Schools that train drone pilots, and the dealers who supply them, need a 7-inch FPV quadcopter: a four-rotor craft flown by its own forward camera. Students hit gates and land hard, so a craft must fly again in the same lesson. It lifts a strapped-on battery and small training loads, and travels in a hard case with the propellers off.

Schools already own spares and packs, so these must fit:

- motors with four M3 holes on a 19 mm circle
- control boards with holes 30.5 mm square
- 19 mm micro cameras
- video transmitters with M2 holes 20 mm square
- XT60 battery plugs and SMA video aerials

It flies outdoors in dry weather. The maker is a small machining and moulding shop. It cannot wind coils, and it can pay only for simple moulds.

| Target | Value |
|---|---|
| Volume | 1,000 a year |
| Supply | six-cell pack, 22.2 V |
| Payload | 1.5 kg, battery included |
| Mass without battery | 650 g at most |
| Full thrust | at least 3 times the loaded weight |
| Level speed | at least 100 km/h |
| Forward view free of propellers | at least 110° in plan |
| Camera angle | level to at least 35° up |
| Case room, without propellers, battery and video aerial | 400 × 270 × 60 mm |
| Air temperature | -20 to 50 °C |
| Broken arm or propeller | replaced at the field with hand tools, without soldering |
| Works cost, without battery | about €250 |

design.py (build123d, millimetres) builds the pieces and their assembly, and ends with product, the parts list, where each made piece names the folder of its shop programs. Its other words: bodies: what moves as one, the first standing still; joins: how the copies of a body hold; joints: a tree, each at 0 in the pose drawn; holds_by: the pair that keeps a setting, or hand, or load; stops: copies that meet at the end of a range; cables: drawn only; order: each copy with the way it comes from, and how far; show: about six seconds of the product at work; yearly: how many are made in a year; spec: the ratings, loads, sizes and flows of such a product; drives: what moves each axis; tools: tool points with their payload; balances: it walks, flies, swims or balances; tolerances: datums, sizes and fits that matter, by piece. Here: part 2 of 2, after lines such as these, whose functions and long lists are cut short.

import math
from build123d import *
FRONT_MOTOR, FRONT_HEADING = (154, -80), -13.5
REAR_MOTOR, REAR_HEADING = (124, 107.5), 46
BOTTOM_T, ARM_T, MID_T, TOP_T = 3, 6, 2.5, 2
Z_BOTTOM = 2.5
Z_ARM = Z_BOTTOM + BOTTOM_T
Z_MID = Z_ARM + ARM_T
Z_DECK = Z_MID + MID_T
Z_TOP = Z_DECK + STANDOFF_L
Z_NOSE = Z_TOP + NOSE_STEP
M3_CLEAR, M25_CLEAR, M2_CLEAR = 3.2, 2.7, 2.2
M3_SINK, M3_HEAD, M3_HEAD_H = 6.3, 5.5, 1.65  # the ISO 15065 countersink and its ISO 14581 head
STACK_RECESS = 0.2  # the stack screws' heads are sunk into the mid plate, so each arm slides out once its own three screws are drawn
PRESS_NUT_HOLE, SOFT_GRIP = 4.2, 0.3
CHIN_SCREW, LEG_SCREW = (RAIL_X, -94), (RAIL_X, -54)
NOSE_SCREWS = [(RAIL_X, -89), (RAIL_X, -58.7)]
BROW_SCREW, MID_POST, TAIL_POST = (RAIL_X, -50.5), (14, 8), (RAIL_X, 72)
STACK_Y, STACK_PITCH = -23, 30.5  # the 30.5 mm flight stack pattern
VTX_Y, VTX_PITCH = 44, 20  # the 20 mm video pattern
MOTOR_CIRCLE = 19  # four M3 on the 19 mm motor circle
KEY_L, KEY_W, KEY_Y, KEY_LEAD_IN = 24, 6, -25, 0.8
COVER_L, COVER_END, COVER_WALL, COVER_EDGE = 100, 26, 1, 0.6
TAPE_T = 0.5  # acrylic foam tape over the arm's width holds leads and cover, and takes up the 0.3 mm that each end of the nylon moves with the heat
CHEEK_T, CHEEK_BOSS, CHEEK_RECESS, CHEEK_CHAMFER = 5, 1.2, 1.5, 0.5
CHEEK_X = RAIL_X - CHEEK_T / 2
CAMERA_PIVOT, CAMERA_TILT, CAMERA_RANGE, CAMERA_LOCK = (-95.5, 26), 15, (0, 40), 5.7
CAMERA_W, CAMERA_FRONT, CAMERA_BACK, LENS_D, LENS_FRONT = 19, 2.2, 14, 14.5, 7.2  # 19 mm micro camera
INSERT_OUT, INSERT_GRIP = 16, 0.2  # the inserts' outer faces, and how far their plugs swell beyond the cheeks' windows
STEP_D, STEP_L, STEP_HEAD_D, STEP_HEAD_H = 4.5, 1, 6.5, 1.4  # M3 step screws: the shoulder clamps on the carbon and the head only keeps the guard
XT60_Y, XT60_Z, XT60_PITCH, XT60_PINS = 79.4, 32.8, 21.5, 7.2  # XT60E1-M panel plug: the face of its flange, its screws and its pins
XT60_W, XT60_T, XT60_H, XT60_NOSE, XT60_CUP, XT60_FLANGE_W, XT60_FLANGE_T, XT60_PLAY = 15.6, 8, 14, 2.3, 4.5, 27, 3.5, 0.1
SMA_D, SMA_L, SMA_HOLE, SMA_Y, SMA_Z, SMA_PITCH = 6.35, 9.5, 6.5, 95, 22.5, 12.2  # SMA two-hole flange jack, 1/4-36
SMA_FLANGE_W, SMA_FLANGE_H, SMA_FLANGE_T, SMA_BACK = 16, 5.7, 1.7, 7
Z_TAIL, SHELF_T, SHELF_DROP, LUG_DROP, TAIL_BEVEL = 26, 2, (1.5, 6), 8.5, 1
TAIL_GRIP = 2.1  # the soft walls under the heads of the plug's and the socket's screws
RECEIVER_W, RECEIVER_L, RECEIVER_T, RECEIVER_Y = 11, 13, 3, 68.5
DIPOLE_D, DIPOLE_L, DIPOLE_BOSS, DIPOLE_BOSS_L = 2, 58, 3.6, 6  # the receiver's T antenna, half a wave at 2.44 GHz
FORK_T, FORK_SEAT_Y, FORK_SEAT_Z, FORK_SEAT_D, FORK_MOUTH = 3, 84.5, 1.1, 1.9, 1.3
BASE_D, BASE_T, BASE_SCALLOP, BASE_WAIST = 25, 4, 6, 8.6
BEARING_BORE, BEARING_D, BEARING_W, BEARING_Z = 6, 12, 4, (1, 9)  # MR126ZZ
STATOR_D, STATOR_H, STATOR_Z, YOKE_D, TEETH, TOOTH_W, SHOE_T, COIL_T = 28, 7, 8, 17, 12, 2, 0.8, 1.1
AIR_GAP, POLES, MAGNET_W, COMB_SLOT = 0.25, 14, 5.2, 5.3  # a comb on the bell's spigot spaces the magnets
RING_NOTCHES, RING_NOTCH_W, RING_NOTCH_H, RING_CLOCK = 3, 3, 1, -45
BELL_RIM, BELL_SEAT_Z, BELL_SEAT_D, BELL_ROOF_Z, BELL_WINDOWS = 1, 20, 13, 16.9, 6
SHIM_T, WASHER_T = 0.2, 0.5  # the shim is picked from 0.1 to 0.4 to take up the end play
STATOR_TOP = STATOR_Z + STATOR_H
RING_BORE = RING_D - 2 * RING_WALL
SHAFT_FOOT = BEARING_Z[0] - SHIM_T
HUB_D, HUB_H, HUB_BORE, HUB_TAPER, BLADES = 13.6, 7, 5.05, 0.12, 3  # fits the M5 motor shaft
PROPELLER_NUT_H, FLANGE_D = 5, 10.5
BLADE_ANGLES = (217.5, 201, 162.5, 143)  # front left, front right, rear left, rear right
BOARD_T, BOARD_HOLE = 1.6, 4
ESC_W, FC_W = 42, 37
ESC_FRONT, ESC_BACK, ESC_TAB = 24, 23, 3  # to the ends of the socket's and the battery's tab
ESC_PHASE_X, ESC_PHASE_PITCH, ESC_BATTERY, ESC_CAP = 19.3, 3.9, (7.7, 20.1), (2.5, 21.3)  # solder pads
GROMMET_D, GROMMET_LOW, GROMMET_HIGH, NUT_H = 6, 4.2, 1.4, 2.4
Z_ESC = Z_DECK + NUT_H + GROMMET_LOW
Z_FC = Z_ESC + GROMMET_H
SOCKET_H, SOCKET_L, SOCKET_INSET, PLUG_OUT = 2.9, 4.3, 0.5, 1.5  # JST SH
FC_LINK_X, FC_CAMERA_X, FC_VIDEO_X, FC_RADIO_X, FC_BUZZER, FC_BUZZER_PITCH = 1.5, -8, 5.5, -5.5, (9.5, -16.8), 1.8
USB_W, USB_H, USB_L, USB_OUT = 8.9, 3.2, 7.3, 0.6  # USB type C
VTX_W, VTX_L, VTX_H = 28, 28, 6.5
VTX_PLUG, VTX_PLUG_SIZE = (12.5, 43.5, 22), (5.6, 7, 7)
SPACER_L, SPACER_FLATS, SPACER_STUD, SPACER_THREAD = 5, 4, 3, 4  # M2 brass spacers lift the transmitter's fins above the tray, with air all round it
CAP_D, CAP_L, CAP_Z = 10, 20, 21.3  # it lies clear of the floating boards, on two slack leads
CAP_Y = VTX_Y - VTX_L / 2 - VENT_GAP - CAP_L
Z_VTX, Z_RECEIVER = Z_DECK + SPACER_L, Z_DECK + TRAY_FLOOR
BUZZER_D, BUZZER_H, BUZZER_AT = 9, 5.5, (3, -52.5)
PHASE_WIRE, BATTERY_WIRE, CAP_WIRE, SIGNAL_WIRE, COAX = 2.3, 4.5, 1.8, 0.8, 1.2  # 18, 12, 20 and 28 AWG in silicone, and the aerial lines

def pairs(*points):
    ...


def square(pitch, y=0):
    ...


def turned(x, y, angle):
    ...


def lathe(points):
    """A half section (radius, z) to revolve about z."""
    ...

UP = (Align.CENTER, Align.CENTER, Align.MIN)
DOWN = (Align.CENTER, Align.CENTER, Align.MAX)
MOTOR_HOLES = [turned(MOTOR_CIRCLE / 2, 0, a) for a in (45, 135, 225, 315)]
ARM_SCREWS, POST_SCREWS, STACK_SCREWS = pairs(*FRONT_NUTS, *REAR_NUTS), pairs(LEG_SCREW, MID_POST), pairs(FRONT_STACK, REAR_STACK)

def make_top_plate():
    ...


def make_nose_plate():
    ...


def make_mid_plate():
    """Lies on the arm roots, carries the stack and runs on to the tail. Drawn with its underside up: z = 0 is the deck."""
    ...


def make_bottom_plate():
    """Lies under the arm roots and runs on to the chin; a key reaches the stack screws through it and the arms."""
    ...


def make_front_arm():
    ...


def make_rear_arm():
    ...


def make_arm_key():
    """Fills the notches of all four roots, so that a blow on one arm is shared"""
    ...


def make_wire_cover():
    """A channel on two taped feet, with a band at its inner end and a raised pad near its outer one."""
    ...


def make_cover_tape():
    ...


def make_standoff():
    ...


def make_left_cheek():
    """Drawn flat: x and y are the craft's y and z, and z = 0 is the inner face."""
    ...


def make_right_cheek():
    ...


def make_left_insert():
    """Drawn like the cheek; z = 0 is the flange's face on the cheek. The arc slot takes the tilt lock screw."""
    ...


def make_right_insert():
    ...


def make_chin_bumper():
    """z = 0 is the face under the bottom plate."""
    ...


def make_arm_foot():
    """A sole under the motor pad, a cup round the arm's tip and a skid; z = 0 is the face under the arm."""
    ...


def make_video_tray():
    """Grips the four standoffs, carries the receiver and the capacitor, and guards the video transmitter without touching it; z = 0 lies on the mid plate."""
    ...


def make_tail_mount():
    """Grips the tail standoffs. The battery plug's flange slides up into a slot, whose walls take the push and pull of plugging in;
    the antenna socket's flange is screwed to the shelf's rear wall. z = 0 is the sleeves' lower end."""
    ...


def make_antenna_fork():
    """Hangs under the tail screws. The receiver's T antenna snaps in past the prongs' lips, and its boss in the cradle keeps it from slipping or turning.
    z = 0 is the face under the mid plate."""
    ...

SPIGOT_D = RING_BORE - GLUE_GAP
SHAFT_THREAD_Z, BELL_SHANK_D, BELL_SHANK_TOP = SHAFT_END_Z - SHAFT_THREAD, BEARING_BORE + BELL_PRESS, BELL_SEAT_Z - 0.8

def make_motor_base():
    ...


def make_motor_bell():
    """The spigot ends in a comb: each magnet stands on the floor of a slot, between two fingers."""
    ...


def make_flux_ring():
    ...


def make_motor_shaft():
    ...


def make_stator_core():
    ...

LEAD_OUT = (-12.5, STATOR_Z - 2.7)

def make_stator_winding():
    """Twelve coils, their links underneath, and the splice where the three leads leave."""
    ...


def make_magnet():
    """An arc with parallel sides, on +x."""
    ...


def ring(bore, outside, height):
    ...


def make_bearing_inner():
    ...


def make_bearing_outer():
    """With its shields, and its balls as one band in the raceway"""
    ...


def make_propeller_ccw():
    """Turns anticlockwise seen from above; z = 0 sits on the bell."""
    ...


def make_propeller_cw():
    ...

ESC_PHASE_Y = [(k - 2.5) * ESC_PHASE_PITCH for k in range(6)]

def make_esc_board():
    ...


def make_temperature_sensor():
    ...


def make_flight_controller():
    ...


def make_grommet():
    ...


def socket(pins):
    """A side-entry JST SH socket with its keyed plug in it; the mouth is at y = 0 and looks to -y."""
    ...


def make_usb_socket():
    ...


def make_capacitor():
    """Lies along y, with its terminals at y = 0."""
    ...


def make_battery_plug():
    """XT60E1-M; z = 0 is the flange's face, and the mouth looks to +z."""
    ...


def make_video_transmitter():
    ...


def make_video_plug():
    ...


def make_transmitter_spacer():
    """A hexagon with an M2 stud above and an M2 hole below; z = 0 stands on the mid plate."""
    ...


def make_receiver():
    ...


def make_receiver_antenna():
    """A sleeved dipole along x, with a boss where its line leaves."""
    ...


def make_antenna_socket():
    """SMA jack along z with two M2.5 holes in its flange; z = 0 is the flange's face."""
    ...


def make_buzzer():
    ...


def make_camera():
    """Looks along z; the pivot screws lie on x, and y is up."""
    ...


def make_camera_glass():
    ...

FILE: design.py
# ---------------------------------------------------------------- fasteners
def screw(d, length, head, key):
    """head: its half section. The origin is on the face that bears, or on top of a countersunk head."""
    top = max(z for _, z in head)
    with BuildPart() as part:
        revolve(lathe([(0, top)] + head + [(d / 2, 0.12 * d - length), (0.38 * d, -length), (0, -length)]), Axis.Z)
        with BuildSketch(Plane.XY.offset(top)):
            RegularPolygon(key / 2, 6, major_radius=False)
        extrude(amount=-0.35 * d, mode=Mode.SUBTRACT)
    return part.part


def button_screw(d, length):
    dome = [(0.4, 0.55), (0.6, 0.47), (0.78, 0.35), (0.9, 0.2), (0.95, 0.08), (0.95, 0), (0.5, 0)]
    return screw(d, length, [(r * d, z * d) for r, z in dome], {2: 1.3, 2.5: 1.5, 3: 2}[d])


def countersunk_screw(length):
    """M3; its six-lobed socket is drawn as a hexagon"""
    return screw(3, length, [(M3_HEAD / 2, 0), (M3_HEAD / 2, (M3_HEAD - M3_SINK) / 2), (1.5, -M3_HEAD_H)], 2)


def step_screw(length):
    """M3; the origin is on the shoulder."""
    r, top = STEP_HEAD_D / 2, STEP_L + STEP_HEAD_H
    return screw(3, length, [(r - 0.5, top), (r, top - 0.5), (r, STEP_L), (STEP_D / 2, STEP_L), (STEP_D / 2, 0), (1.5, 0)], 2)


def nut(d, flats, height):
    with BuildPart() as part:
        with BuildSketch():
            RegularPolygon(flats / 2, 6, major_radius=False)
        extrude(amount=height)
        r = flats / 2
        revolve(lathe([(d / 2, 0), (r, 0), (1.2 * r, 0.12 * r), (1.2 * r, height - 0.12 * r), (r, height), (d / 2, height)]), Axis.Z, mode=Mode.INTERSECT)
    return part.part


def make_propeller_nut():
    with BuildPart() as part:
        with BuildSketch():
            RegularPolygon(4, 6, major_radius=False)
        extrude(amount=PROPELLER_NUT_H - 1.3)
        revolve(lathe([(0, 0), (FLANGE_D / 2, 0), (FLANGE_D / 2, 0.7), (3.8, 1.4), (3.8, PROPELLER_NUT_H - 0.7), (3.3, PROPELLER_NUT_H), (0, PROPELLER_NUT_H)]), Axis.Z)
        Hole(2.5)
    return part.part


def make_press_nut():
    with BuildPart() as part:
        Cylinder(3.15, 1.5, align=UP)
        Cylinder(PRESS_NUT_HOLE / 2, 0.9, align=DOWN)
        Hole(1.5)
    return part.part


# ---------------------------------------------------------------- places
# front left, front right, rear left, rear right: centre, heading of the arm, sense of rotation seen from above
ROTORS = [(FRONT_MOTOR, FRONT_HEADING, -1), ((-FRONT_MOTOR[0], FRONT_MOTOR[1]), 180 - FRONT_HEADING, 1),
          (REAR_MOTOR, REAR_HEADING, 1), ((-REAR_MOTOR[0], REAR_MOTOR[1]), 180 - REAR_HEADING, -1)]
ROTOR_NAMES = ["front left", "front right", "rear left", "rear right"]
MOTORS = [Location((*at, Z_MID), heading) for at, heading, _ in ROTORS]
HUBS = [Location((*at, Z_MID + BELL_SEAT_Z), angle) for (at, _, _), angle in zip(ROTORS, BLADE_ANGLES)]
CAMERA = Location((0, *CAMERA_PIVOT), (90 - CAMERA_TILT, 0, 0))
OVER, AFT = Rot(180, 0, 0), Rot(-90, 0, 0)
Z_ESC_TOP, Z_FC_TOP = Z_ESC + BOARD_T, Z_FC + BOARD_T
ESC_MOUTH, FC_FRONT, FC_BACK = STACK_Y - ESC_FRONT + SOCKET_INSET, STACK_Y - FC_W / 2 + SOCKET_INSET, STACK_Y + FC_W / 2 - SOCKET_INSET


def side_plane(x):
    return Plane.YZ.offset(x).location


def camera_screw(side, y):
    return CAMERA * Location((side * INSERT_OUT, y, 0), (0, side * 90, 0))


if __name__ == "__main__":
    front_arm, rear_arm, cover, foot, standoff = make_front_arm(), make_rear_arm(), make_wire_cover(), make_arm_foot(), make_standoff()
    base, bell, flux_ring, shaft, magnet = make_motor_base(), make_motor_bell(), make_flux_ring(), make_motor_shaft(), make_magnet()
    core, winding, inner, outer = make_stator_core(), make_stator_winding(), make_bearing_inner(), make_bearing_outer()
    cw, ccw, propeller_nut, press_nut, grommet = make_propeller_cw(), make_propeller_ccw(), make_propeller_nut(), make_press_nut(), make_grommet()
    shim, washer, m3_nut = ring(BEARING_BORE + 0.1, 8, SHIM_T), ring(M3_CLEAR, 7, WASHER_T), nut(3, 5.5, NUT_H)
    m3x6, m3x14, m3x16, m25x5, m2x6, m2x10 = (button_screw(*s) for s in ((3, 6), (3, 14), (3, 16), (2.5, 5), (2, 6), (2, 10)))
    top_screw, stack_screw, guard_screw, motor_screw = countersunk_screw(6), countersunk_screw(25), step_screw(8), step_screw(10)
    socket8, tape, spacer = socket(8), make_cover_tape(), make_transmitter_spacer()
    assembly = Compound(children=[
        Location((0, 0, Z_DECK), (0, 180, 0)) * make_mid_plate(),  # Mid plate-1
        Location((0, 0, Z_BOTTOM)) * make_bottom_plate(),  # Bottom plate-1
        Location((0, 0, Z_TOP)) * make_top_plate(),  # Top plate-1
        Location((0, 0, Z_NOSE)) * make_nose_plate(),  # Nose plate-1
        MOTORS[0] * Pos(0, 0, -ARM_T) * front_arm,  # Front arm-1
        MOTORS[1] * OVER * front_arm,  # Front arm-2
        MOTORS[2] * Pos(0, 0, -ARM_T) * rear_arm,  # Rear arm-1
        MOTORS[3] * OVER * rear_arm,  # Rear arm-2
        Location((0, KEY_Y, Z_ARM)) * make_arm_key(),  # Arm key-1
        *[Location((*p, Z_DECK)) * press_nut for p in ARM_SCREWS],  # Press nut
        *[Location((*p, Z_BOTTOM)) * OVER * m3x14 for p in ARM_SCREWS],  # Arm screw, thread lock
        *[Location((*p, Z_BOTTOM)) * OVER * m3x16 for p in POST_SCREWS],  # Post screw, thread lock
        *[Location((*p, Z_DECK)) * standoff for p in pairs(MID_POST, TAIL_POST)],  # Standoff
        *[Location((*p, Z_TOP + TOP_T)) * top_screw for p in pairs(BROW_SCREW, MID_POST, TAIL_POST)],  # Top screw
        *[Location((*p, Z_NOSE + TOP_T)) * top_screw for p in pairs(*NOSE_SCREWS)],  # Top screw
        side_plane(CHEEK_X) * make_left_cheek(),  # Left cheek-1
        side_plane(-CHEEK_X) * make_right_cheek(),  # Right cheek-1
        side_plane(CHEEK_X + CHEEK_RECESS) * make_left_insert(),  # Left camera insert-1
        side_plane(-CHEEK_X - CHEEK_RECESS) * make_right_insert(),  # Right camera insert-1
        CAMERA * make_camera(),  # Camera-1
        CAMERA * make_camera_glass(),  # Camera glass-1
        *[camera_screw(side, y) * m2x10 for y in (0, CAMERA_LOCK) for side in (1, -1)],  # Camera screw
        Location((0, 0, Z_BOTTOM)) * make_chin_bumper(),  # Chin bumper-1
        *[Location((*p, Z_BOTTOM)) * OVER * guard_screw for p in pairs(CHIN_SCREW)],  # Guard screw, thread lock
        Location((0, 0, Z_DECK)) * make_video_tray(),  # Video tray-1
        Location((0, 0, Z_TAIL)) * make_tail_mount(),  # Tail mount-1
        Location((0, 0, Z_MID)) * make_antenna_fork(),  # Antenna fork-1
        *[Location((*p, Z_MID)) * OVER * guard_screw for p in pairs(TAIL_POST)],  # Guard screw, thread lock
        *[m * Pos(-COVER_END - COVER_L, 0, 0) * tape for m in MOTORS],  # Cover tape
        *[m * Pos(-COVER_END - COVER_L, 0, TAPE_T) * cover for m in MOTORS],  # Wire cover
        *[m * Pos(0, 0, -ARM_T) * foot for m in MOTORS],  # Arm foot
        *[m * Pos(*p, -ARM_T) * OVER * motor_screw for m in MOTORS for p in MOTOR_HOLES],  # Motor screw, thread lock
        *[m * base for m in MOTORS],  # Motor base
        *[m * core for m in MOTORS],  # Motor stator
        *[m * winding for m in MOTORS],  # Motor winding
        *[m * Pos(0, 0, z) * outer for m in MOTORS for z in BEARING_Z],  # Bearing outer ring
        *[m * Pos(0, 0, z) * inner for m in MOTORS for z in BEARING_Z],  # Bearing inner ring
        *[m * shaft for m in MOTORS],  # Motor shaft
        *[m * bell for m in MOTORS],  # Motor bell
        *[m * Rot(0, 0, RING_CLOCK) * flux_ring for m in MOTORS],  # Rotor flux ring
        *[m * Rot(0, 0, k * 360 / POLES) * magnet for m in MOTORS for k in range(0, POLES, 2)],  # Rotor magnet, north
        *[m * Rot(0, 0, k * 360 / POLES) * magnet for m in MOTORS for k in range(1, POLES, 2)],  # Rotor magnet, south
        *[m * Pos(0, 0, SHAFT_FOOT) * shim for m in MOTORS],  # Shaft shim
        *[m * Pos(0, 0, SHAFT_FOOT - WASHER_T) * washer for m in MOTORS],  # Shaft washer
        *[m * Pos(0, 0, SHAFT_FOOT - WASHER_T) * OVER * m3x6 for m in MOTORS],  # Shaft screw, thread lock
        *[HUBS[k] * cw for k in (0, 3)],  # Propeller CW
        *[HUBS[k] * ccw for k in (1, 2)],  # Propeller CCW
        *[h * Pos(0, 0, HUB_H) * propeller_nut for h in HUBS],  # Propeller nut
        *[Location((*p, Z_MID + STACK_RECESS)) * OVER * stack_screw for p in STACK_SCREWS],  # Stack screw
        *[Location((*p, Z_DECK)) * m3_nut for p in STACK_SCREWS],  # Stack nut, thread lock
        *[Location((*p, z - GROMMET_LOW)) * grommet for z in (Z_ESC, Z_FC) for p in STACK_SCREWS],  # Grommet
        *[Location((*p, Z_FC_TOP + GROMMET_HIGH)) * m3_nut for p in STACK_SCREWS],  # Nylon nut
        Location((0, STACK_Y, Z_ESC)) * make_esc_board(),  # ESC board-1
        Location((0, STACK_Y, Z_ESC_TOP)) * make_temperature_sensor(),  # Temperature sensor-1
        Location((0, STACK_Y, Z_FC)) * make_flight_controller(),  # Flight controller board-1
        Location((0, ESC_MOUTH, Z_ESC_TOP)) * socket8,  # Stack socket-1
        Location((FC_LINK_X, FC_FRONT, Z_FC_TOP)) * socket8,  # Stack socket-2
        Location((FC_CAMERA_X, FC_FRONT, Z_FC_TOP)) * socket(3),  # Camera socket-1
        Location((FC_RADIO_X, FC_BACK, Z_FC_TOP), 180) * socket(4),  # Radio socket-1
        Location((FC_VIDEO_X, FC_BACK, Z_FC_TOP), 180) * socket(5),  # Video socket-1
        Location((FC_W / 2 + USB_OUT, STACK_Y, Z_FC_TOP), 90) * make_usb_socket(),  # USB socket-1
        Location((0, CAP_Y, CAP_Z)) * make_capacitor(),  # Capacitor-1
        Location((0, XT60_Y, XT60_Z)) * AFT * make_battery_plug(),  # Battery plug-1
        *[Location((x, y + TAIL_GRIP, XT60_Z)) * AFT * m25x5 for x, y in pairs((XT60_PITCH / 2, XT60_Y))],  # Plug screw, thread lock
        Location((0, VTX_Y, Z_VTX)) * make_video_transmitter(),  # Video transmitter-1
        Location(VTX_PLUG) * make_video_plug(),  # Video plug-1
        *[Location((*p, Z_DECK)) * spacer for p in square(VTX_PITCH, VTX_Y)],  # Transmitter spacer, thread lock
        *[Location((*p, Z_MID)) * OVER * m2x6 for p in square(VTX_PITCH, VTX_Y)],  # Transmitter screw
        Location((0, RECEIVER_Y, Z_RECEIVER)) * make_receiver(),  # Receiver-1
        Location((0, FORK_SEAT_Y, Z_MID + FORK_SEAT_Z)) * make_receiver_antenna(),  # Receiver antenna-1
        Location((0, SMA_Y, SMA_Z)) * AFT * make_antenna_socket(),  # Antenna socket-1
        *[Location((x, y + TAIL_GRIP, SMA_Z)) * AFT * m25x5 for x, y in pairs((SMA_PITCH / 2, SMA_Y))],  # Plug screw, thread lock
        Location((*BUZZER_AT, Z_DECK)) * make_buzzer(),  # Buzzer-1
    ])


# ---------------------------------------------------------------- product
def copies(name, count, first=1):
    return [f"{name}-{k}" for k in range(first, first + count)]


def thread(d, pitch, start, end, male=False):
    return {"male": male, "d": d, "pitch": pitch, "from": list(start), "to": list(end)}


def made(folder, material, finish, **more):
    return {"folder": folder, "material": material, "finish": finish, **more}


def bought(name, material, finish, grams, *threads):
    return {"bought": name, "material": material, "finish": finish, "grams": grams, **({"threads": list(threads)} if threads else {})}


CARBON, CARBON_STOCK = "phenolic laminate", "T700 carbon-epoxy plate, 3K twill"
TAPE_STOCK = "black double-sided acrylic foam tape, outdoor grade, on its liner"
BLACK, GREEN, ANODISED = "#1d1d1f plastic", "#0a7448 plastic", "#202023 anodised"
BEARING = "ball bearing MR126ZZ 6x12x4"
STATOR = "wound stator 2807 12N14P 1300 KV, 0.2 mm laminations, brushless motor 24 V 42 A"
CAMERA_UNIT = "FPV micro camera 19 mm, 5 V 0.6 W"
VIDEO_UNIT = "video transmitter 5.8 GHz, 9 V 5 W"
PIECES = {
    "Mid plate": made("mid_plate", CARBON, BLACK, stock=CARBON_STOCK),
    "Bottom plate": made("bottom_plate", CARBON, BLACK, stock=CARBON_STOCK),
    "Top plate": made("top_plate", CARBON, BLACK, stock=CARBON_STOCK),
    "Nose plate": made("nose_plate", CARBON, BLACK, stock=CARBON_STOCK),
    "Front arm": made("front_arm", CARBON, BLACK, stock=CARBON_STOCK),
    "Rear arm": made("rear_arm", CARBON, BLACK, stock=CARBON_STOCK),
    "Arm key": made("arm_key", CARBON, BLACK, stock=CARBON_STOCK),
    "Wire cover": made("wire_cover", "PA6", "#2a2a2c plastic"),
    "Cover tape": made("cover_tape", "foam", BLACK, stock=TAPE_STOCK),
    "Standoff": made("standoff", "aluminium 6061-T6", ANODISED),
    "Left cheek": made("left_cheek", "aluminium 7075-T6", ANODISED),
    "Right cheek": made("right_cheek", "aluminium 7075-T6", ANODISED),
    "Left camera insert": made("left_insert", "TPU", GREEN),
    "Right camera insert": made("right_insert", "TPU", GREEN),
    "Chin bumper": made("chin_bumper", "TPU", GREEN),
    "Arm foot": made("arm_foot", "TPU", GREEN),
    "Video tray": made("video_tray", "TPU", GREEN),
    "Tail mount": made("tail_mount", "TPU", GREEN),
    "Antenna fork": made("antenna_fork", "TPU", GREEN),
    "Motor base": made("motor_base", "aluminium 7075-T6", ANODISED),
    "Motor bell": made("motor_bell", "aluminium 7075-T6", ANODISED),
    "Rotor flux ring": made("flux_ring", "mild steel S235", "#d4d4d2 nickel"),
    "Motor shaft": made("motor_shaft", "stainless steel 420", "stainless steel"),
    "Propeller CW": made("propeller_cw", "PA6-GF30", "#3c3c3e plastic"),
    "Propeller CCW": made("propeller_ccw", "PA6-GF30", "#3c3c3e plastic"),
    "ESC board": made("esc_board", "FR4", "black plastic"),
    "Flight controller board": made("flight_controller", "FR4", "black plastic"),
    "Motor stator": bought(STATOR, "electrical steel", "dark grey paint", 11.5),
    "Motor winding": bought(STATOR, "copper", "copper", 9.5),
    "Rotor magnet, north": bought("arc magnet N52H 7 x 5.2 x 1.1, north pole inward", "neodymium", "nickel", 0.3),
    "Rotor magnet, south": bought("arc magnet N52H 7 x 5.2 x 1.1, south pole inward", "neodymium", "nickel", 0.3),
    "Bearing outer ring": bought(BEARING, "steel", "steel", 1.2),
    "Bearing inner ring": bought(BEARING, "steel", "steel", 0.5),
    "Shaft shim": bought("shim ring 6 x 8 x 0.2", "brass", "brass", 0.04),
    "Shaft washer": {"bought": "ISO7089 M3"},
    "Shaft screw, thread lock": {"bought": "ISO7380 M3x6"},
    "Guard screw, thread lock": bought("low-head step screw M3x8, shoulder 4.5 x 1", "steel", "blackened steel", 0.8, thread(3, 0.5, (0, 0, -1), (0, 0, -8), True)),
    "Motor screw, thread lock": bought("low-head step screw M3x10, shoulder 4.5 x 1", "steel", "blackened steel", 0.9, thread(3, 0.5, (0, 0, -1), (0, 0, -10), True)),
    "Arm screw, thread lock": {"bought": "ISO7380 M3x14"},
    "Post screw, thread lock": {"bought": "ISO7380 M3x16"},
    "Press nut": {"bought": "CLINCH M3"},  # the broaching kind that is made for laminate
    "Stack nut, thread lock": {"bought": "ISO4032 M3"},
    "Nylon nut": bought("nylon nut M3", "PA6", "black plastic", 0.06, thread(3, 0.5, (0, 0, 0), (0, 0, NUT_H))),
    "Top screw": bought("countersunk screw ISO 14581 M3x6 with nylon patch", "stainless steel", "stainless steel", 0.4, thread(3, 0.5, (0, 0, -M3_HEAD_H), (0, 0, -6), True)),
    "Stack screw": bought("countersunk screw ISO 14581 M3x25", "steel", "blackened steel", 1.2, thread(3, 0.5, (0, 0, -M3_HEAD_H), (0, 0, -25), True)),
    "Plug screw, thread lock": {"bought": "ISO7380 M2.5x5", "finish": "blackened steel"},
    "Camera screw": bought("button head socket screw M2x10 with nylon patch", "stainless steel", "stainless steel", 0.25, thread(2, 0.4, (0, 0, 0), (0, 0, -10), True)),
    "Transmitter screw": bought("button head socket screw M2x6 with nylon patch", "steel", "blackened steel", 0.17, thread(2, 0.4, (0, 0, 0), (0, 0, -6), True)),
    "Transmitter spacer, thread lock": bought("hexagon spacer M2 x 5, male-female, nickel-plated brass", "brass", "nickel", 0.55, thread(2, 0.4, (0, 0, 0), (0, 0, SPACER_THREAD)),
                                              thread(2, 0.4, (0, 0, SPACER_L), (0, 0, SPACER_L + SPACER_STUD), True)),
    "Propeller nut": bought("low flanged nylon-insert lock nut M5", "aluminium", ANODISED, 0.6, thread(5, 0.8, (0, 0, 0), (0, 0, PROPELLER_NUT_H))),
    "Grommet": bought("silicone stack grommet M3", "silicone", "#2b2b2b rubber", 0.15),
    "Camera": bought(CAMERA_UNIT, "ABS", "#1a1a1c plastic", 12,
                     *[thread(2, 0.4, (side * CAMERA_W / 2, y, 0), (side * (CAMERA_W / 2 - 4.5), y, 0)) for side in (1, -1) for y in (0, CAMERA_LOCK)]),
    "Camera glass": bought(CAMERA_UNIT, "glass", "#0c1018 plastic", 0.05),
    "Video transmitter": bought(VIDEO_UNIT, "aluminium", "#3a3a3c paint", 15.5, *[thread(2, 0.4, (*p, 0), (*p, 5)) for p in square(VTX_PITCH)]),
    "Video plug": bought(VIDEO_UNIT, "PA6", "white plastic", 0.5),
    "Receiver": bought("radio receiver 2.4 GHz with U.FL socket, 5 V 0.5 W", "FR4", "black plastic", 0.7),
    "Receiver antenna": bought("T antenna 2.4 GHz, half-wave, 58 mm, with U.FL lead", "PVC", "black plastic", 0.9),
    "Antenna socket": bought("SMA two-hole flange jack with U.FL lead", "brass", "brass", 3, *[thread(2.5, 0.45, (*p, 0), (*p, -SMA_FLANGE_T)) for p in pairs((SMA_PITCH / 2, 0))]),
    "Battery plug": bought("XT60E1-M panel plug 60 A", "PA6", "#202022 plastic", 5, *[thread(2.5, 0.45, (*p, 0), (*p, -XT60_FLANGE_T)) for p in pairs((XT60_PITCH / 2, 0))]),
    "Capacitor": bought("low-ESR capacitor 1000 uF 35 V", "aluminium", "black plastic", 3),
    "Buzzer": bought("buzzer 5 V 30 mA", "PBT", "#e6d3bd plastic", 0.8),
    "Temperature sensor": bought("NTC thermistor 10 kohm, size 0805", "glass", "black plastic", 0.01),
    "Stack socket": bought("JST SH socket with plug, 8 pins", "PA6", "#efe9d8 plastic", 0.3),
    "Camera socket": bought("JST SH socket with plug, 3 pins", "PA6", "#efe9d8 plastic", 0.15),
    "Radio socket": bought("JST SH socket with plug, 4 pins", "PA6", "#efe9d8 plastic", 0.2),
    "Video socket": bought("JST SH socket with plug, 5 pins", "PA6", "#efe9d8 plastic", 0.2),
    "USB socket": bought("USB type C socket", "stainless steel", "stainless steel", 0.8),
}


def motor_copies(name, k, each=1):
    return copies(name, each, k * each + 1)


def magnets(k):
    return motor_copies("Rotor magnet, north", k, POLES // 2) + motor_copies("Rotor magnet, south", k, POLES // 2)


PROPELLERS = ["Propeller CW-1", "Propeller CCW-1", "Propeller CCW-2", "Propeller CW-2"]
ROTOR_JOINTS = [f"{name} rotor" for name in ROTOR_NAMES]
ARMS = ["Front arm-1", "Front arm-2", "Rear arm-1", "Rear arm-2"]
ESC, FC = "ESC board-1", "Flight controller board-1"
ABOVE, BELOW, LEFT, RIGHT, AHEAD, BEHIND = [0, 0, 1], [0, 0, -1], [1, 0, 0], [-1, 0, 0], [0, -1, 0], [0, 1, 0]


def rotor_body(k):
    single = ["Motor bell", "Rotor flux ring", "Motor shaft", "Shaft shim", "Shaft washer", "Shaft screw, thread lock", "Propeller nut"]
    return [f"{name}-{k + 1}" for name in single] + [PROPELLERS[k]] + magnets(k) + motor_copies("Bearing inner ring", k, 2)

def motor_joins(k):
    n = k + 1
    return ([[f"Motor shaft-{n}", f"Motor bell-{n}", "press"], [f"Rotor flux ring-{n}", f"Motor bell-{n}", "glue"], [f"Motor stator-{n}", f"Motor base-{n}", "glue"]]
            + [[magnet, f"Rotor flux ring-{n}", "glue"] for magnet in magnets(k)]
            + [[bearing, f"Motor base-{n}", "press"] for bearing in motor_copies("Bearing outer ring", k, 2)]  # a light press with retaining compound
            + [[f"Cover tape-{n}", ARMS[k], "glue"], [f"Wire cover-{n}", f"Cover tape-{n}", "glue"]])


def put(names, way=None, travel=40):
    return {"put": [names] if isinstance(names, str) else names, **({"from": way, "travel": travel} if way else {})}


def motor_steps(k):
    """Once its glue has cured, each bell is spun on its shaft and balanced with dabs of epoxy under the crown, to G6.3 at full speed: 0.05 g mm."""
    n = k + 1
    bearing = lambda i: [f"Bearing outer ring-{2 * k + i}", f"Bearing inner ring-{2 * k + i}"]
    return [{"group": f"bell {n}", "steps": [put(f"Motor bell-{n}"), put(f"Motor shaft-{n}", BELOW), put(f"Rotor flux ring-{n}", BELOW),
                                             put(magnets(k), BELOW)]},
            {"group": f"motor {n}", "steps": [put(f"Motor base-{n}"), put(bearing(1), BELOW), put(bearing(2), ABOVE), put([f"Motor stator-{n}", f"Motor winding-{n}"], ABOVE),
                                              put(f"@bell {n}", ABOVE), put(f"Shaft shim-{n}", BELOW), put(f"Shaft washer-{n}", BELOW), put(f"Shaft screw, thread lock-{n}", BELOW)]},
            put(f"@motor {n}", ABOVE), put(f"Arm foot-{n}", BELOW), put(motor_copies("Motor screw, thread lock", k, 4), BELOW),
            put(f"Cover tape-{n}", ABOVE), put(f"Wire cover-{n}", ABOVE)]


FC_SOCKETS = ["Stack socket-2", "Camera socket-1", "Radio socket-1", "Video socket-1", "USB socket-1"]
# The frame is laid up upside down in a nest, with pins through the four post holes and a pinned pad under each arm's tip: each arm drops onto
# its two pins, the key and the bottom plate follow, and the pins leave when the arm screws are tight.
# In the field an arm is changed by itself: with its two arm screws and its post screw out, it slides from between the plates along its own length.
# The plug gets its sleeved leads on the bench; they are soldered to the ESC board while the top is still open.
ORDER = [
    put("Mid plate-1"), put(copies("Press nut", 8), ABOVE), put(copies("Stack screw", 4), BELOW), put(copies("Stack nut, thread lock", 4), ABOVE),
    *[put(name, BELOW) for name in ARMS], put("Arm key-1", BELOW), put("Bottom plate-1", BELOW), put(copies("Arm screw, thread lock", 8), BELOW),
    put(copies("Standoff", 4), ABOVE), put(copies("Post screw, thread lock", 2, 3), BELOW), put("Antenna fork-1", BELOW), put(copies("Guard screw, thread lock", 2, 3), BELOW),
    put("Buzzer-1", ABOVE),
    {"group": "cage", "steps": [put(["Camera-1", "Camera glass-1"]), put("Left camera insert-1", LEFT), put("Right camera insert-1", RIGHT),
                                put(["Camera screw-1", "Camera screw-3"], LEFT), put(["Camera screw-2", "Camera screw-4"], RIGHT),
                                put("Left cheek-1", LEFT), put("Right cheek-1", RIGHT)]},
    put("@cage", ABOVE, 50), put(copies("Post screw, thread lock", 2), BELOW), put("Chin bumper-1", BELOW), put(copies("Guard screw, thread lock", 2), BELOW),
    *[step for k in range(4) for step in motor_steps(k)],
    put("Video tray-1", ABOVE),
    {"group": "transmitter", "steps": [put(["Video transmitter-1", "Video plug-1"]), put(copies("Transmitter spacer, thread lock", 4), BELOW)]},
    put("@transmitter", ABOVE), put(copies("Transmitter screw", 4), BELOW),
    put(["Capacitor-1", "Receiver-1", "Receiver antenna-1"], ABOVE),
    {"group": "power board", "steps": [put(ESC), put(["Stack socket-1", "Temperature sensor-1"], ABOVE), put(copies("Grommet", 4), BELOW)]},
    put("@power board", ABOVE),
    {"group": "tail", "steps": [put("Tail mount-1"), put("Battery plug-1", BELOW), put("Antenna socket-1", AHEAD), put(copies("Plug screw, thread lock", 4), BEHIND)]},
    put("@tail", ABOVE),
    {"group": "controller", "steps": [put(FC), put(FC_SOCKETS, ABOVE), put(copies("Grommet", 4, 5), BELOW)]},
    put("@controller", ABOVE), put(copies("Nylon nut", 4), ABOVE),
    put("Top plate-1", ABOVE), put("Nose plate-1", ABOVE), put(copies("Top screw", 10), ABOVE),
    put(PROPELLERS, ABOVE), put(copies("Propeller nut", 4), ABOVE),
]


SLEEVES = {"red": "#b8232a", "grey": "#77787a"}


def cable(d, colour, *points):
    """points: (place, direction) on the frame, or (body, place, direction)."""
    return {"d": d, "finish": f"{SLEEVES.get(colour, colour)} rubber", "through": [[p[0] if len(p) == 3 else "frame", list(p[-2]), list(Vector(p[-1]).normalized())] for p in points]}


# the six left leads, front to rear: a point between cover and board, the heading there, and the heading onto the pad
PHASE_BENDS = [((21, -46, 21), (-0.1, 0.6, 0.7), (-0.1, 0.8, -0.4)), ((22.5, -41, 22), (0.2, 0.8, 0.6), (-0.7, 0.7, -0.4)), ((23.5, -37, 21), (0.2, 0.9, 0.4), (-0.8, 0.6, -0.2)),
               ((30.5, -1, 17.5), (-0.3, -0.9, 0.3), (-0.7, -0.7, -0.1)), ((27.5, -0.5, 17.5), (-0.3, -0.9, 0.3), (-0.7, -0.7, -0.1)), ((25.5, 2, 18.5), (-0.2, -0.8, 0.3), (-0.7, -0.7, -0.2))]


def phase_lead(k, wire):
    """From the winding, under the cover, over the edge of the mid plate and up to its pad; wire 0 is the foremost."""
    left, side, rear = MOTORS[k // 2 * 2], ROTORS[k][0][0] / abs(ROTORS[k][0][0]), k > 1
    on_arm = lambda u, z: (left * Pos(u, (wire - 1) * PHASE_WIRE, z)).position
    inward = lambda rise: (*turned(-1, 0, ROTORS[k // 2 * 2][1]), rise)
    pad = (ESC_PHASE_X, STACK_Y + ESC_PHASE_Y[3 * rear + wire], Z_ESC_TOP + PHASE_WIRE / 2)
    lying = TAPE_T + PHASE_WIRE / 2
    bend, heading, landing = PHASE_BENDS[3 * rear + wire]
    way = [(on_arm(*LEAD_OUT), inward(-0.4)), (on_arm(4 - COVER_END, lying), inward(0)), (on_arm(-COVER_END - COVER_L, lying), inward(0)), (bend, heading), (pad, landing)]
    return cable(PHASE_WIRE, "black", *[((side * x, y, z), (side * a, b, c)) for (x, y, z), (a, b, c) in way])


def harness(colours, *points, pitch=1):
    """Signal wires side by side, in the order of their pins from -x to +x."""
    shifts = [Vector((k - (len(colours) - 1) / 2) * pitch, 0, 0) for k in range(len(colours))]
    return [cable(SIGNAL_WIRE, colour, *[(*p[:-2], Vector(p[-2]) + shift, p[-1]) for p in points]) for colour, shift in zip(colours, shifts)]


def battery_lead(side, colour):
    """From its pad, past the capacitor, and up in an easy S, straight into the plug's cup."""
    z, cup = Z_ESC_TOP + BATTERY_WIRE / 2, XT60_Y + XT60_NOSE - XT60_H - XT60_CUP
    return cable(BATTERY_WIRE, colour, ((side * ESC_BATTERY[0], STACK_Y + ESC_BATTERY[1], z), BEHIND), ((side * ESC_BATTERY[0], 14, z), BEHIND),
                 ((side * 5, 44, XT60_Z + 1.5), (-side * 0.15, 1, 0.2)), ((side * XT60_PINS / 2, cup, XT60_Z), BEHIND))


def capacitor_lead(side, colour):
    """Bowed, so that the board floats while the can stays in the tray."""
    x, y, z = side * ESC_CAP[0], STACK_Y + ESC_CAP[1], Z_ESC_TOP + CAP_WIRE / 2
    return cable(CAP_WIRE, colour, ((x, y, z), (0, 1, 0.25)), ((x, CAP_Y, CAP_Z), (0, 1, -0.9)))


def video_coax():
    """From the transmitter's top, once round a slack loop, and aft to the socket."""
    y, z, r = VTX_Y + VTX_L / 2 - 2, Z_VTX + VTX_H + COAX / 2, 4.5
    loop = [((12.5 - k, y + r * math.sin(k * math.pi / 2), z + r - r * math.cos(k * math.pi / 2)), (-0.14, *turned(1, 0, 90 * k))) for k in range(5)]
    return cable(COAX, "grey", *loop, ((3.5, 72, 23.5), (-0.35, 1, -0.15)), ((0, SMA_Y - SMA_BACK, SMA_Z), BEHIND))


Z_PLUGS = Z_FC_TOP + SOCKET_H / 2
CAMERA_LEAD = CAMERA * Location((0, 0, -CAMERA_BACK - 1.5))
CAMERA_SLACK = [((-3, -68, 12), (-0.2, 1, 0)), ((-6, -59, 22), (-0.15, 0.3, 1))]  # the lead hangs in a bow between the cheeks, with length for the whole tilt
# Supply: the pilot's 6S pack (22.2 V, 25.2 V full) at the XT60 plug; pulling that plug is the hard stop, the radio's arm switch and failsafe the soft one.
# like all craft of its kind it has no fuse: the ESC board measures the current
#   to 50 A lasting and 170 A for 5 s, within the plug's ratings (60 A, and 180 A for seconds)
#   VBAT 22.2 V: 18 A in hover with the payload, 48 A with all four motors at their lasting torque (19 A in each winding, at 63% duty), 168 A at their peak;
#   two 12 AWG leads to the ESC board, and two 20 AWG leads from its pads to the 1000 uF capacitor
#   each motor: its own three-phase bridge on the ESC board, by three 18 AWG leads; position is read from the back EMF, so there is no encoder or brake
#   the ESC board reads its own thermistor and lowers the current of all four motors when it gets hot; it stops them when the DShot signal is lost
#   VBAT 1 A, four DShot lines (speed comes back on them) and current sense: the 8-way stack harness between ESC board and flight controller
#   9 V 1 A from the flight controller: video transmitter (5-way lead); its aerial line is the coax to the SMA socket. It gives full power only while the craft is armed
#   and the propellers blow over it; disarmed, the control line holds it at 25 mW (about 1 W of heat), and the processor switches its 9 V off during set-up
#   5 V 1 A from the flight controller: camera (3-way lead), receiver (4-way lead, and a coax to its T antenna), buzzer (2-way lead), pads for a GPS module
#   3.3 V on that board: processor, gyro, barometer, log memory, on-screen display
CABLES = [
    *[phase_lead(k, wire) for k in range(4) for wire in range(3)],
    battery_lead(1, "red"), battery_lead(-1, "black"), capacitor_lead(1, "red"), capacitor_lead(-1, "black"),
    *harness(["red", "black", "grey", "black"] + 4 * ["grey"],
             ((0, ESC_MOUTH - PLUG_OUT, Z_ESC_TOP + SOCKET_H / 2), AHEAD), ((FC_LINK_X / 2, -51.5, 27.2), ABOVE), ((FC_LINK_X, FC_FRONT - PLUG_OUT, Z_PLUGS), BEHIND)),
    *harness(["red", "black", "yellow"],
             ("camera", CAMERA_LEAD.position, (0, *turned(1, 0, -CAMERA_TILT))), *CAMERA_SLACK, ((FC_CAMERA_X, FC_FRONT - PLUG_OUT, Z_PLUGS), BEHIND)),
    *harness(["red", "black", "grey", "black", "yellow"],
             ((FC_VIDEO_X, FC_BACK + PLUG_OUT, Z_PLUGS), BEHIND), ((10, 16, 31), (0.25, 1, 0)), ((12.5, 28, 29), (0, 1, -0.25)), (Vector(VTX_PLUG) + Vector(0, -3, 5.3), BEHIND)),
    *harness(["grey", "grey", "black", "red"],
             ((FC_RADIO_X, FC_BACK + PLUG_OUT, Z_PLUGS), BEHIND), ((-10.5, 16, 31), (-0.25, 1, 0)), ((-12.5, 34, 29), (0, 1, -0.1)), ((-7, 56, 28), (0.4, 1, -0.2)),
             ((-3, RECEIVER_Y - 4, Z_RECEIVER + RECEIVER_T), (0, 0.3, -1))),
    *harness(["red", "black"], ((BUZZER_AT[0] + 2.5, BUZZER_AT[1], Z_DECK + BUZZER_H), ABOVE), ((7.5, -49.5, 28.5), (0.15, 0.3, 1)), ((9, -44.5, 34), BEHIND),
             ((FC_BUZZER[0], STACK_Y + FC_BUZZER[1], Z_FC_TOP), BELOW), pitch=FC_BUZZER_PITCH),
    video_coax(),
    cable(COAX, "black", ((0, RECEIVER_Y + 4.5, Z_RECEIVER + RECEIVER_T + COAX / 2), BEHIND), ((0, FORK_SEAT_Y - 5, Z_RECEIVER + RECEIVER_T + COAX / 2), BEHIND),
          ((0, FORK_SEAT_Y, Z_MID + FORK_SEAT_Z + DIPOLE_BOSS / 2), (0, 0.1, -1))),
]
PACK_VOLTS, PEAK_AMPS, TOP_RPM, THRUST = 22.2, 42, 21500, 25  # one rotor at full throttle; newtons
SPIN = lambda turns: {name: sense * 360 * turns for name, (_, _, sense) in zip(ROTOR_JOINTS, ROTORS)}
TILT_RANGE = [limit - CAMERA_TILT for limit in CAMERA_RANGE]

product = {
    "name": "7-inch FPV quadcopter drone",
    "yearly": 1000,
    "pieces": PIECES,
    "bodies": {"frame": ["Mid plate-1"], **{name: rotor_body(k) for k, name in enumerate(ROTOR_JOINTS)},
               "camera": ["Camera-1", "Camera glass-1", *copies("Camera screw", 4)]},
    "joins": [*[join for k in range(4) for join in motor_joins(k)],
              *[[press_nut, "Mid plate-1", "press"] for press_nut in copies("Press nut", 8)],
              *[["Video tray-1", standoff, "press"] for standoff in copies("Standoff", 4)],
              ["Tail mount-1", "Standoff-3", "press"], ["Tail mount-1", "Standoff-4", "press"], ["Buzzer-1", "Mid plate-1", "glue"], ["Capacitor-1", "Video tray-1", "glue"],
              ["Left camera insert-1", "Left cheek-1", "press"], ["Right camera insert-1", "Right cheek-1", "press"], ["Receiver antenna-1", "Antenna fork-1", "snap"],
              ["Receiver-1", "Video tray-1", "glue"],  # double-sided tape
              ["Stack socket-1", ESC, "solder"], ["Temperature sensor-1", ESC, "solder"], *[[part, FC, "solder"] for part in FC_SOCKETS]],
    "joints": [*[{"name": name, "type": "hinge", "on": "frame", "moves": name, "at": [*at, Z_MID + STATOR_Z], "axis": ABOVE} for name, (at, _, _) in zip(ROTOR_JOINTS, ROTORS)],
               {"name": "camera tilt", "type": "hinge", "on": "frame", "moves": "camera", "at": [0, *CAMERA_PIVOT], "axis": RIGHT, "range": TILT_RANGE,
                "holds_by": ["Camera screw-3", "Left camera insert-1"]}],
    "stops": [{"joint": "camera tilt", "at": limit, "between": ["Camera screw-3", "Left camera insert-1"]} for limit in TILT_RANGE],  # the ends of the arc slot
    # direct drive at 7.3 mN m/A: 19 A lasting and 42 A peak in the winding
    "drives": [{"joint": name, "by": [f"Motor stator-{k + 1}", f"Rotor flux ring-{k + 1}"], "rated": 0.14, "peak": 0.31, "speed": TOP_RPM * 6} for k, name in enumerate(ROTOR_JOINTS)],
    "tools": [{"on": "Top plate-1", "at": [0, 0, Z_TOP + TOP_T], "payload_kg": 1.5}],
    "tolerances": {"Rotor flux ring": {"features": [{"at": [RING_BORE / 2, 0, STATOR_TOP], "size": "H6"}]},
                   "Motor bell": {"features": [{"at": [SPIGOT_D / 2, 0, BELL_ROOF_Z], "size": "h6"}, {"at": [BEARING_BORE / 2, 0, BELL_ROOF_Z], "size": "H6"}]},
                   "Motor shaft": {"features": [{"at": [BELL_SHANK_D / 2, 0, BELL_ROOF_Z], "size": "h6"}]}},
    "balances": True,
    "cables": CABLES,
    "order": ORDER,
    "show": [{"move": {"camera tilt": TILT_RANGE[0]}, "seconds": 0.7}, {"move": {"camera tilt": TILT_RANGE[1] - 5}, "seconds": 1},
             {"move": SPIN(1), "seconds": 1.3}, {"move": SPIN(9), "seconds": 3, "steady": True}],
    "spec": {"grams": 585, "volts": PACK_VOLTS, "celsius": [-20, 50], "rpm": TOP_RPM, "use": "outdoor",
             "mates": [["Front arm-1", f"PCD {MOTOR_CIRCLE}"], ["Rear arm-1", f"PCD {MOTOR_CIRCLE}"], ["Mid plate-1", f"holes {STACK_PITCH}"]],
             "loads": [{"on": f"Motor base-{k + 1}", "newtons": THRUST, "way": ABOVE, "at": [*at, Z_MID + BASE_T]} for k, (at, _, _) in enumerate(ROTORS)]},
}
